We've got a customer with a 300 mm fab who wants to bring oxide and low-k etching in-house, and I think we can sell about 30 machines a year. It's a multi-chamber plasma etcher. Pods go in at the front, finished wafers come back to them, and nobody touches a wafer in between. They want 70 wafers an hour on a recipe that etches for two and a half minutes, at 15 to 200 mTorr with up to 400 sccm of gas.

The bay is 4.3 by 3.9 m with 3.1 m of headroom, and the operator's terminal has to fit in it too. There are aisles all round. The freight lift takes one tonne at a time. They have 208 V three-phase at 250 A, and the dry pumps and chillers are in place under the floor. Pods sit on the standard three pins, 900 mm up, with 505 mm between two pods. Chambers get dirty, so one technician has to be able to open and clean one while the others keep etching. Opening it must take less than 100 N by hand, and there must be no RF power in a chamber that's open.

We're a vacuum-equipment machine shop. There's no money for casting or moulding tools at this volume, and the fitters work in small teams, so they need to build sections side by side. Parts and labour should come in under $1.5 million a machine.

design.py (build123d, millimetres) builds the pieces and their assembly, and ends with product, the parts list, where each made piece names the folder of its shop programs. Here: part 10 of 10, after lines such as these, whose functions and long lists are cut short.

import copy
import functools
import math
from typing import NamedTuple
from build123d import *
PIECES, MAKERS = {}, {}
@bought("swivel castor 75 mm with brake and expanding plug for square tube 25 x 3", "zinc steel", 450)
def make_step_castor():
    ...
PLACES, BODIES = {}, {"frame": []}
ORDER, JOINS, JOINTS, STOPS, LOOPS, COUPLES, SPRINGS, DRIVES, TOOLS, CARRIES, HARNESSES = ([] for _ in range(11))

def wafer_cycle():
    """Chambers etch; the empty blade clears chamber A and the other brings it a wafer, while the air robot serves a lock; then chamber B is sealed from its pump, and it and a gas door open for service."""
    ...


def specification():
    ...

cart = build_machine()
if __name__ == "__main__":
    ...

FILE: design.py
    product = {
        "name": "Four-chamber dielectric plasma etcher", "yearly": 30,
        "pieces": {name: PIECES[name] for name in PLACES},
        "bodies": BODIES, "joins": JOINS, "joints": JOINTS, "stops": STOPS, "loops": LOOPS, "couples": COUPLES, "springs": SPRINGS,
        "beside": cart,
        "drives": DRIVES, "tools": TOOLS, "carries": CARRIES, "order": ORDER, "show": wafer_cycle(), "spec": specification(),
        # 208 V three-phase, 167 A, comes through the column's roof to the main breaker. The main contactor passes it to four branch breakers, 38 A to each module;
        # a tap ahead of the contactor gives 10 A through the control breaker to the fan and to the 24 V 20 A and 48 V 20 A supplies in the control cabinet.
        # On the safety board the two contacts of each of the four stop buttons drop the main contactor, and with it both RF relays of every module; the three door switches drop the 48 V contactor of the servos of both robots;
        # the gas doors' switches and the exhaust switch cut the gas sticks' pilots. The board fuses 24 V for openers and their latches, valve islands, gauges,
        # flow controllers, pendant, computer and terminal, drives the aligner, and joins them to the computer's fieldbus. Each 48 V drive has a fuse in the drive terminals.
        # A module's breaker block feeds bias generator (16 A), pump controller (4 A), helium unit with the six coils (4 A), both jackets (1 A each) and, at 24 V 7.5 A, the control board.
        # That board drives both match steppers and the fan, and feeds throttle, gauge, chuck supply, valve island and endpoint detector over the fieldbus;
        # four flow switches, vacuum contact, lid switch and the match's cover switch, in series, hold the relays that enable the bias and the source generator.
        # Source generator, chillers and dry pumps stand apart; their lines, with the source's enable and fieldbus, end at the facility panel and the KF flanges.
        # Air at 5.5 bar works the cylinders and the roughing, foreline and gas valves from the seven valve islands.
        "harnesses": HARNESSES,  # the small holes' grommets are left out
    }
